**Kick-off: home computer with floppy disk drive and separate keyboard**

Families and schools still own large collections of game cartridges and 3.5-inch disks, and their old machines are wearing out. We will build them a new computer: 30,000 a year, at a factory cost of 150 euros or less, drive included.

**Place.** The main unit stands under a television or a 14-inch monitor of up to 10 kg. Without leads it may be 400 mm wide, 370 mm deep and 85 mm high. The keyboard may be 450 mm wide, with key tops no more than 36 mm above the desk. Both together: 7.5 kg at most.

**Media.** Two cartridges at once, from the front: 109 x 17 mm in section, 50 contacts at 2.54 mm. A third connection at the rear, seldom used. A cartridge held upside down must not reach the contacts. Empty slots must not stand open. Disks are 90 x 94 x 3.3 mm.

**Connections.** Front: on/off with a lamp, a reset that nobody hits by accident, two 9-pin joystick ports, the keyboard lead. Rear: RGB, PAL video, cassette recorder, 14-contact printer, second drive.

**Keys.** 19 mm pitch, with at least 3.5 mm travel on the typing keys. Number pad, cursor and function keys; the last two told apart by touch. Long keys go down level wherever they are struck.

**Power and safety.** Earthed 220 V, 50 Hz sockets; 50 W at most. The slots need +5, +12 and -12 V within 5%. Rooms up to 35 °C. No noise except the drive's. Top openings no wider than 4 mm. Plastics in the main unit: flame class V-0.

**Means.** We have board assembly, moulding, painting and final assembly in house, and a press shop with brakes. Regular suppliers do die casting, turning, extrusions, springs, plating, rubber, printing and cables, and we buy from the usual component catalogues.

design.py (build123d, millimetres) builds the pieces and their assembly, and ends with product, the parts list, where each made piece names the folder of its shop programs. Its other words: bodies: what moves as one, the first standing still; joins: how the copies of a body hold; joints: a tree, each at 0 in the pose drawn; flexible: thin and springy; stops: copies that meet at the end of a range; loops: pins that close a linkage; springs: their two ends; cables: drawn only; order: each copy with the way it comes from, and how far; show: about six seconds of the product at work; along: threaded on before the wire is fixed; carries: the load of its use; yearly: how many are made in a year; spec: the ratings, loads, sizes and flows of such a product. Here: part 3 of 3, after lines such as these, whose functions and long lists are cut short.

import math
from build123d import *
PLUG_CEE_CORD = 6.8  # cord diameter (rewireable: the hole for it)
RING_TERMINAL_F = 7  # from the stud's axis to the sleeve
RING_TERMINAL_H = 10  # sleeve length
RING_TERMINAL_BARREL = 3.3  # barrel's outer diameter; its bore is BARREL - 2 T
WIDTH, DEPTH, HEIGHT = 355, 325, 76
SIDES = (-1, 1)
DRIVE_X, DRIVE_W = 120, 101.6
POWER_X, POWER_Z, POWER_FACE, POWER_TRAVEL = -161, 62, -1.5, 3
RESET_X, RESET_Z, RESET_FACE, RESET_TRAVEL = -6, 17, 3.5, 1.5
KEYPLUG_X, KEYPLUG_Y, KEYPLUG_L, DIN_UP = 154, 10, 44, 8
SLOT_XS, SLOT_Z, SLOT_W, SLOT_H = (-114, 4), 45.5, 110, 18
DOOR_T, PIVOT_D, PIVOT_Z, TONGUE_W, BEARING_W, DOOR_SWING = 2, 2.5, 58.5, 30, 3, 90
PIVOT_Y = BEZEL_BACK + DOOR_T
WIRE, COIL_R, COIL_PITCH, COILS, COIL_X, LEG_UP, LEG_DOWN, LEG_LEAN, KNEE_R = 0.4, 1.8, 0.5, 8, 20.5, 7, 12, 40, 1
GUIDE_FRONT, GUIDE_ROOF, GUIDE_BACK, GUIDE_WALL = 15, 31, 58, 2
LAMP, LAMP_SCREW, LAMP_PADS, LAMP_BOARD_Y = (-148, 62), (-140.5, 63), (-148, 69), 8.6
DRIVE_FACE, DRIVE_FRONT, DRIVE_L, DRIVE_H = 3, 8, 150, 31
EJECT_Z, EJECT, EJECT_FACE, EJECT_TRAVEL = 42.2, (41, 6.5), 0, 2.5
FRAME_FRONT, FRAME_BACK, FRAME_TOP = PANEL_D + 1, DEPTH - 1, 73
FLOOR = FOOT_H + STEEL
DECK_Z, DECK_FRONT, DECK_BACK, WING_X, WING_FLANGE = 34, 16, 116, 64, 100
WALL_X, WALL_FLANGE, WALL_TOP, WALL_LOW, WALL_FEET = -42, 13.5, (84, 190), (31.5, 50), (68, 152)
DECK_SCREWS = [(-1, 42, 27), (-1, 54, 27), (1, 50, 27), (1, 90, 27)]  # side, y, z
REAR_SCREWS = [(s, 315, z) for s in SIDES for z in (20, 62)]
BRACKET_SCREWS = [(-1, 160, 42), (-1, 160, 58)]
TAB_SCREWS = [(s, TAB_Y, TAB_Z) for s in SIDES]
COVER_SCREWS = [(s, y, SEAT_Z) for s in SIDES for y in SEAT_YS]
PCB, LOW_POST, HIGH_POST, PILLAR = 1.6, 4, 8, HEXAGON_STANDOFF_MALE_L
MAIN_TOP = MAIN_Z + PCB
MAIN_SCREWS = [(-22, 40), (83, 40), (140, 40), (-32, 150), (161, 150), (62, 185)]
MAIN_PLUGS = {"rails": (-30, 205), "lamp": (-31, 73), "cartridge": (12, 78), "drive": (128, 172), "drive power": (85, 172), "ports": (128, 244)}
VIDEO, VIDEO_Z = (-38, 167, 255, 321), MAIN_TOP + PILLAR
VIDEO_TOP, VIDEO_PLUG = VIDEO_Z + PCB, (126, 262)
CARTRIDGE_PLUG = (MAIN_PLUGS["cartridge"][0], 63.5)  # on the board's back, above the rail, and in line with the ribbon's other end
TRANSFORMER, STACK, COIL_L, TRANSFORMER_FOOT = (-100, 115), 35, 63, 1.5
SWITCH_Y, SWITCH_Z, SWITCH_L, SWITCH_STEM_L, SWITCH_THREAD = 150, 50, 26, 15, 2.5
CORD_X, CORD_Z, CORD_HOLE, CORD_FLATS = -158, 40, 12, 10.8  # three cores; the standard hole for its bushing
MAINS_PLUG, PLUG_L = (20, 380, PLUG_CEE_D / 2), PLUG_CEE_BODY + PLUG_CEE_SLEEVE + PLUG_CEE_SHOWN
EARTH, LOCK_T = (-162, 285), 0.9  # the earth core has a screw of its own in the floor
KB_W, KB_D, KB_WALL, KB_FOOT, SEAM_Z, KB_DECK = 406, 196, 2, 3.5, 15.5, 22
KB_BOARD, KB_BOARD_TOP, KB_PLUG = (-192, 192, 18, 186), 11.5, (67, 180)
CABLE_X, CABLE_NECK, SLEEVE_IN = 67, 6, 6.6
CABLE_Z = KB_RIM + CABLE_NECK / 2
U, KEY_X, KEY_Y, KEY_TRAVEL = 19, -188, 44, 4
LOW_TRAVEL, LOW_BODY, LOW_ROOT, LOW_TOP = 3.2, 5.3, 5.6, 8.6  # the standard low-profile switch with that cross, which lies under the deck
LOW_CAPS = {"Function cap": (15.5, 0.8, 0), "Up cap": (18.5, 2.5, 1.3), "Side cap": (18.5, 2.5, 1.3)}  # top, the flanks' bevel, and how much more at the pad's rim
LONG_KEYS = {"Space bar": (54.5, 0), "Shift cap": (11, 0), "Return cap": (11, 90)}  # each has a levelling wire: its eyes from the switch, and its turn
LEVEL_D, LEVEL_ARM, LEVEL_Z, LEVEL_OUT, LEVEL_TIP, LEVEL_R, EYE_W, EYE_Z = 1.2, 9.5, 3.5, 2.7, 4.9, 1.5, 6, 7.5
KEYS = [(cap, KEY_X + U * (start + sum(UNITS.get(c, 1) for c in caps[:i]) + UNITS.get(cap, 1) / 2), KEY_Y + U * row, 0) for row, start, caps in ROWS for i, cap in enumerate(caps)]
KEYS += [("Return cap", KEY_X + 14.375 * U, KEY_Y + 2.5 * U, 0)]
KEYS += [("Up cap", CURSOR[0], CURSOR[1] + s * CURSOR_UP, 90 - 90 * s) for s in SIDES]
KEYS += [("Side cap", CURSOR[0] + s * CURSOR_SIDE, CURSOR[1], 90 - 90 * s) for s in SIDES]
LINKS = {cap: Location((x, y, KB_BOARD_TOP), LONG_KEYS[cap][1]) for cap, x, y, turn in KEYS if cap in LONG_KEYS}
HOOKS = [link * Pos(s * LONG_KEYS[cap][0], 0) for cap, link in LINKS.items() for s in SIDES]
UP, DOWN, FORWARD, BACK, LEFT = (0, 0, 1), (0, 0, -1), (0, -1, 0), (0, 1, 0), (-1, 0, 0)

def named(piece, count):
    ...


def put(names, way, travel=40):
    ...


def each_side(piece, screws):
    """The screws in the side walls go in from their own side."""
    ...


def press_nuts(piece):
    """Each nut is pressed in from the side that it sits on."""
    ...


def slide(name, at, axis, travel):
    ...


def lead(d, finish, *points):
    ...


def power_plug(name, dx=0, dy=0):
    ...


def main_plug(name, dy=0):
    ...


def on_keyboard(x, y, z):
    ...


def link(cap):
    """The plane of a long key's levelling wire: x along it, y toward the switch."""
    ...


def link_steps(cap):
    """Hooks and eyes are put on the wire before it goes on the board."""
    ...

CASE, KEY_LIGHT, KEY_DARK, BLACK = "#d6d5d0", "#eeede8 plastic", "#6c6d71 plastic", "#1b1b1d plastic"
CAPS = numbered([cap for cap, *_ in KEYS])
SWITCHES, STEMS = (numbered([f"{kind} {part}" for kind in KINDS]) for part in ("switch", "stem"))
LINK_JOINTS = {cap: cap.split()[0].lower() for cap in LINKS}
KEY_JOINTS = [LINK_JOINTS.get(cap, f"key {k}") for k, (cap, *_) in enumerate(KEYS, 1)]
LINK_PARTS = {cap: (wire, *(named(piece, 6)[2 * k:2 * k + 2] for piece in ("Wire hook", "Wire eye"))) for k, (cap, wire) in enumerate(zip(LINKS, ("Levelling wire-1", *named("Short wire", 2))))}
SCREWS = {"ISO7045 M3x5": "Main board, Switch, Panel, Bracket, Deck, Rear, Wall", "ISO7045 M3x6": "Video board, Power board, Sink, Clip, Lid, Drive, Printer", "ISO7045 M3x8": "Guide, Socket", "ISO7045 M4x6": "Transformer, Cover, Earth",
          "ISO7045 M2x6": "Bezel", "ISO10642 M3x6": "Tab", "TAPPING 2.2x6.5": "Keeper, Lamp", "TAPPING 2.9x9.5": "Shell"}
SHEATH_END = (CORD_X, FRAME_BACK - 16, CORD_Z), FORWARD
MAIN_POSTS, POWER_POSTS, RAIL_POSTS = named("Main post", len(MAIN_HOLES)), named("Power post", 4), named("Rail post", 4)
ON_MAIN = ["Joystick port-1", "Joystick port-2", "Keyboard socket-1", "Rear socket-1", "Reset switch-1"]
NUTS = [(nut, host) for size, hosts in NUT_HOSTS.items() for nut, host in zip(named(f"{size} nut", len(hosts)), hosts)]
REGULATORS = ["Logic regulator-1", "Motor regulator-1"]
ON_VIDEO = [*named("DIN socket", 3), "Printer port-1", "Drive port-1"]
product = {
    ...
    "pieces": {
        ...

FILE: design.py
        "Main post": {"bought": "STANDOFF M3x4"},
        "Rail post": {"bought": "STANDOFF M3x4"},
        "Power post": {"bought": "STANDOFF M3x8"},
        **{f"{use} screw": {"bought": size} for size, uses in SCREWS.items() for use in uses.split(", ")},
    },

    "bodies": {
        "frame": ["Chassis-1"],  # also takes the keyboard's case and the mains plug, which lie free on the desk at their cables' ends
        "power": ["Power button-1", "Power rod-1", "Mains switch stem-1"],
        "reset": ["Reset button-1", "Reset switch stem-1"],
        "eject": ["Eject button-1"],
        **{f"door {k}": [f"Door-{k}"] for k in (1, 2)},
        **{name: [cap, stem] + (LINK_PARTS[kind][2] if kind in LINKS else []) for name, cap, stem, (kind, *_) in zip(KEY_JOINTS, CAPS, STEMS, KEYS)},
        **{f"{name} leveller": [LINK_PARTS[cap][0]] for cap, name in LINK_JOINTS.items()},
    },

    "joins": [
        *[[post, "Chassis-1", "press"] for post in MAIN_POSTS + POWER_POSTS],
        *[[nut, f"{host}-1", "press"] for nut, host in NUTS],
        *[[post, "Deck-1", "press"] for post in RAIL_POSTS],
        *[[foot, "Chassis-1", "glue"] for foot in named("Foot", 4)],
        *[[foot, "Lower shell-1", "glue"] for foot in named("Keyboard foot", 4)],
        *[[part, "Main board-1", "solder"] for part in ON_MAIN],  # sockets are soldered by pins through the boards, and drawn without them
        *[[part, "Video board-1", "solder"] for part in ON_VIDEO],
        *[[part, "Power board-1", "solder"] for part in REGULATORS],
        *[[part, "Cartridge board-1", "solder"] for part in named("Cartridge socket", 2)],
        *[[part, "Keyboard board-1", "solder"] for part in SWITCHES],
        *[[cap, stem, "press"] for cap, stem in zip(CAPS, STEMS)],  # the stem's standard fit: a cap can be pulled off
        *[[eye, f"{cap}-1", "press"] for cap, (wire, hooks, eyes) in LINK_PARTS.items() for eye in eyes],
        *[[hook, "Keyboard board-1", "snap"] for hook in named("Wire hook", len(HOOKS))],
        ["Power lamp-1", "Lamp board-1", "solder"],
        ["Thermal pad-1", "Heat sink-1", "glue"],
        ["Power button-1", "Power rod-1", "press"],
        ["Power rod-1", "Mains switch stem-1", "press"],
        ["Reset button-1", "Reset switch stem-1", "press"],
        ["Keyboard plug-1", "Keyboard socket-1", "press"],  # held by its contacts' friction and pulled out by hand
        ["Cord bushing-1", "Rear plate-1", "snap"],
    ],
    "joints": [
        slide("power", (POWER_X, SWITCH_Y, SWITCH_Z), BACK, POWER_TRAVEL),  # the switch latches about half-way in and lets go at the next push
        slide("reset", (RESET_X, RESET_FACE, RESET_Z), BACK, RESET_TRAVEL),
        slide("eject", (DRIVE_X, EJECT_FACE, EJECT_Z), BACK, EJECT_TRAVEL),  # its stroke with the drive empty; a disk pushes it further out
        *[{"name": f"door {k}", "type": "hinge", "on": "frame", "moves": f"door {k}", "at": (x, PIVOT_Y, PIVOT_Z), "axis": (1, 0, 0), "range": [0, DOOR_SWING]} for k, x in enumerate(SLOT_XS, 1)],
        *[slide(name, on_keyboard(x, y, KB_DECK), DOWN, LOW_TRAVEL if cap in LOW_CAPS else KEY_TRAVEL) for name, (cap, x, y, turn) in zip(KEY_JOINTS, KEYS)],
        *[{"name": f"{name} leveller", "type": "hinge", "on": "frame", "moves": f"{name} leveller", "at": link(cap).from_local_coords((0, -LEVEL_ARM, LEVEL_Z)), "axis": link(cap).x_dir} for cap, name in LINK_JOINTS.items()],  # each only swings the 23 degrees that its key leads it
    ],
    "loops": [{"between": [name, f"{name} leveller"], "type": "slot", "at": link(cap).from_local_coords((LONG_KEYS[cap][0], 0, EYE_Z)), "axis": link(cap).x_dir, "along": link(cap).y_dir} for cap, name in LINK_JOINTS.items()],
    "stops": [{"joint": f"door {k}", "at": at, "between": [f"Door-{k}", stop]} for k in (1, 2) for at, stop in ((0, "Cartridge bezel-1"), (DOOR_SWING, "Keeper-1"))],
    "springs": [{"copy": f"Door spring-{k}", "from": ["frame", (x + COIL_X, PIVOT_Y - COIL_R, PIVOT_Z + LEG_UP)], "to": [f"door {k}", (x + COIL_X + COILS * COIL_PITCH, PIVOT_Y + WIRE / 2, PIVOT_Z - LEG_DOWN)]} for k, x in enumerate(SLOT_XS, 1)],
    "cables": [
        lead(5, KEY_LIGHT, ((KEYPLUG_X, KEYPLUG_Y - KEYPLUG_L, MAIN_TOP + DIN_UP), FORWARD), ((124, -72, 3), (-1, -0.7, 0)), *[(on_keyboard(CABLE_X, KB_D + y, CABLE_Z), FORWARD) for y in (14, -SLEEVE_IN)], (on_keyboard(*KB_PLUG, KB_BOARD_TOP), DOWN)),
        lead(PLUG_CEE_CORD, "black rubber", ((MAINS_PLUG[0] - PLUG_L, *MAINS_PLUG[1:]), LEFT), ((CORD_X, FRAME_BACK + 9, CORD_Z), FORWARD), SHEATH_END),
        # Leads inside, plugged as their boards go in; ribbons are each drawn as one round cable
        *[lead(2.3, colour, SHEATH_END, power_plug("cord", s * 3.8)) for s, colour in zip(SIDES, ("brown rubber", "blue rubber"))],
        lead(2.3, "green rubber", SHEATH_END, ((CORD_X, 290, 28), DOWN), ((EARTH[0], 314, 16), DOWN), ((EARTH[0], EARTH[1] + RING_TERMINAL_F + RING_TERMINAL_H, FLOOR + RING_TERMINAL_BARREL / 2), FORWARD)),  # the earth core, with slack
        *[lead(2, "brown rubber", ((POWER_X + s * 3.8, SWITCH_Y + SWITCH_L, SWITCH_Z), BACK), power_plug("switch", s * 3.8)) for s in SIDES],
        *[lead(2, colour, ((TRANSFORMER[0] - 12 + s * 3.8, TRANSFORMER[1] + COIL_L / 2, 45), BACK), power_plug("primary", s * 3.8)) for s, colour in zip(SIDES, ("brown rubber", "blue rubber"))],
        *[lead(2, "red rubber", ((TRANSFORMER[0] + 14 + s * 2, TRANSFORMER[1] + COIL_L / 2, 45), BACK), power_plug("secondary", s * 2)) for s in SIDES],
        *[lead(1.8, f"{colour} rubber", (power_plug("rails", dy=k * 4)[0], UP), ((WALL_X, 210 + k * 4, WALL_LOW[1] + 8), (1, 0, 0)), main_plug("rails", k * 4)) for k, colour in enumerate(("red", "black", "yellow", "black", "blue"), -2)],
        *[lead(1, f"{colour} rubber", ((LAMP_PADS[0] + s * 1.8, LAMP_BOARD_Y + PCB, LAMP_PADS[1]), BACK), ((-149.5 + s, GUIDE_BACK, 69), BACK), ((-100, 74 - s, 55), (1, 0, 0)), ((WALL_X, 73 - s, WALL_LOW[0] + 12), (1, 0, -0.5)), main_plug("lamp", -s * 1.25)) for s, colour in zip(SIDES, ("black", "red"))],
        lead(2.5, "grey rubber", ((CARTRIDGE_PLUG[0], GUIDE_BACK + PCB, CARTRIDGE_PLUG[1]), BACK), ((*MAIN_PLUGS["cartridge"], SLOT_Z), DOWN), main_plug("cartridge")),
        *[lead(3, "grey rubber", ((MAIN_PLUGS[plug][0], DRIVE_FRONT + DRIVE_L, DECK_Z + 10), BACK), main_plug(plug)) for plug in ("drive", "drive power")],
        lead(3, "grey rubber", ((*VIDEO_PLUG, VIDEO_TOP), UP), ((VIDEO_PLUG[0], VIDEO[2] - 2, VIDEO_TOP + 18), FORWARD), main_plug("ports")),
    ],
    "order": [
        {"put": ["Chassis-1"]}, *press_nuts("Chassis"),
        put(MAIN_POSTS + POWER_POSTS + named("Foot", 4), DOWN, 15),
        put("Heat sink-1", UP, 80), put(named("Sink screw", 2), DOWN, 10), put("Thermal pad-1", FORWARD, 10),
        {"group": "supply", "steps": [{"put": ["Power board-1"]}, put(REGULATORS, UP, 10)]},
        put("@supply", UP, 80), put(named("Power board screw", 4), UP, 10),
        put("Regulator clip-1", UP), put(named("Clip screw", 2), FORWARD, 10),
        put("Transformer-1", UP, 80), put(named("Transformer washer", 4), UP, 10), put(named("Transformer screw", 4), UP, 10),
        {"group": "mains switch", "steps": [{"put": ["Switch bracket-1"]}, *press_nuts("Switch bracket"), put("Mains switch-1, Mains switch plate-1, Mains switch stem-1", BACK), put(named("Switch screw", 2), FORWARD, 10), put("Power rod-1", FORWARD, 10)]},
        put("@mains switch", UP), *each_side("Bracket screw", BRACKET_SCREWS),
        {"group": "centre wall", "steps": [{"put": ["Centre wall-1"]}, *press_nuts("Centre wall")]},
        put("@centre wall", UP, 80), put(named("Wall screw", 2), DOWN, 10),
        {"group": "main board", "steps": [{"put": ["Main board-1"]}, put(ON_MAIN[:-1], UP, 10), put("Reset switch-1, Reset switch stem-1", UP, 10), put("Reset button-1", FORWARD, 10), put("Cartridge guide-3", BACK, 20), put("Guide screw-5, Guide screw-6", BACK, 60)]},
        put("@main board", UP, 80), put(named("Main board screw", len(MAIN_SCREWS)) + named("Socket screw", 2) + named("Pillar", 4), UP, 10),
        {"group": "video board", "steps": [{"put": ["Video board-1"]}, put(ON_VIDEO, UP, 10)]},
        put("@video board", UP), put(named("Video board screw", 4), UP, 10),
        {"group": "cartridge board", "steps": [{"put": ["Cartridge board-1"]}, put(named("Cartridge socket", 2), FORWARD, 10)]},
        {"group": "drive", "steps": [{"put": ["Floppy drive-1", "Eject button-1"]}, put("Drive bezel-1", FORWARD, 20), put(named("Bezel screw", 2), UP, 10)]},
        {"group": "deck", "steps": [{"put": ["Deck-1"]}, *press_nuts("Deck"), put(RAIL_POSTS, BACK, 10), put("@cartridge board", UP), put(named("Cartridge guide", 2), FORWARD, 60), put(named("Guide screw", 4), FORWARD, 60), put("@drive", UP), put(named("Drive screw", 4), DOWN, 10)]},
        put("@deck", FORWARD, 170), *each_side("Deck screw", DECK_SCREWS), put("Wall screw-3", FORWARD, 10), put("Power button-1", FORWARD, 10),
        {"group": "rear plate", "steps": [{"put": ["Rear plate-1"]}, *press_nuts("Rear plate")]},
        put("@rear plate", BACK), *each_side("Rear screw", REAR_SCREWS), put("Wall screw-4, Printer screw-1, Printer screw-2", BACK, 10),
        put("Slot lid-1", BACK, 15), put(named("Lid screw", 2), BACK, 10),
        put("Cord bushing-1", BACK, 15), put("Mains plug-1, Mains plug contacts-1", UP),  # the bushing goes in closed round the plug's cord
        put("Earth terminal-1, Earth sleeve-1", UP, 5), put("Earth washer-1", UP, 5), put("Earth screw-1", UP, 10),
        *[{"group": f"door {k}", "steps": [{"put": [f"Door-{k}"]}, put(f"Door spring-{k}", (1, 0, 0))]} for k in (1, 2)],
        {"group": "lamp", "steps": [{"put": ["Lamp board-1"]}, put("Power lamp-1", FORWARD, 10)]},
        {"group": "panel", "steps": [{"put": ["Front panel-1"]}, put("Cartridge bezel-1", BACK, 50), put("@door 1", BACK, 50), put("@door 2", BACK, 50), put("Keeper-1", BACK, 50), put(named("Keeper screw", 3), BACK, 10), put("@lamp", BACK, 50), put("Lamp screw-1", BACK, 10)]},
        put("@panel", FORWARD, 60), put(named("Panel screw", 3), DOWN, 10), *each_side("Tab screw", TAB_SCREWS),
        put("Cover-1", UP, 80), *each_side("Cover screw", COVER_SCREWS),
        *map(link_steps, LINKS),
        {"group": "keys", "steps": [{"put": ["Keyboard board-1"]}, *[put(f"@{name} link", UP, 15) for name in LINK_JOINTS.values()], *[put([switch, stem], UP, 10) for switch, stem in zip(SWITCHES, STEMS)], put(CAPS, UP, 15)]},
        {"group": "keyboard", "steps": [{"put": ["Lower shell-1"]}, put("@keys", UP), put("Cable sleeve-1", UP), put("Upper shell-1", UP), put(named("Shell screw", 8) + named("Keyboard foot", 4), DOWN, 20)]},
        put("@keyboard", UP), put("Keyboard plug-1", FORWARD, 20),
    ],
    "show": [
        {"move": {"power": POWER_TRAVEL}, "seconds": 0.5},
        {"move": {"power": POWER_TRAVEL / 2}, "seconds": 0.2},
        {"light": True, "seconds": 0.5},
        *[{"move": {name: at}, "seconds": 0.2} for name in ("shift", "key 25", "space", "return") for at in (KEY_TRAVEL, 0)],
        *[{"move": {name: at}, "seconds": 0.2} for name in ("key 61", "key 89") for at in (LOW_TRAVEL, 0)],
        {"move": {"door 1": DOOR_SWING, "door 2": DOOR_SWING}, "seconds": 1},
        {"move": {"door 1": 0, "door 2": 0}, "seconds": 0.6},
        *[{"move": {name: at}, "seconds": 0.35} for name, travel in (("eject", EJECT_TRAVEL), ("reset", RESET_TRAVEL)) for at in (travel, 0)],
    ],
    "carries": [{"on": ["Cover-1"], "newtons": 120}],  # a 14 inch monitor
    "spec": {"volts": 220, "watts": 40, "size": [None, None, HEIGHT]},
}
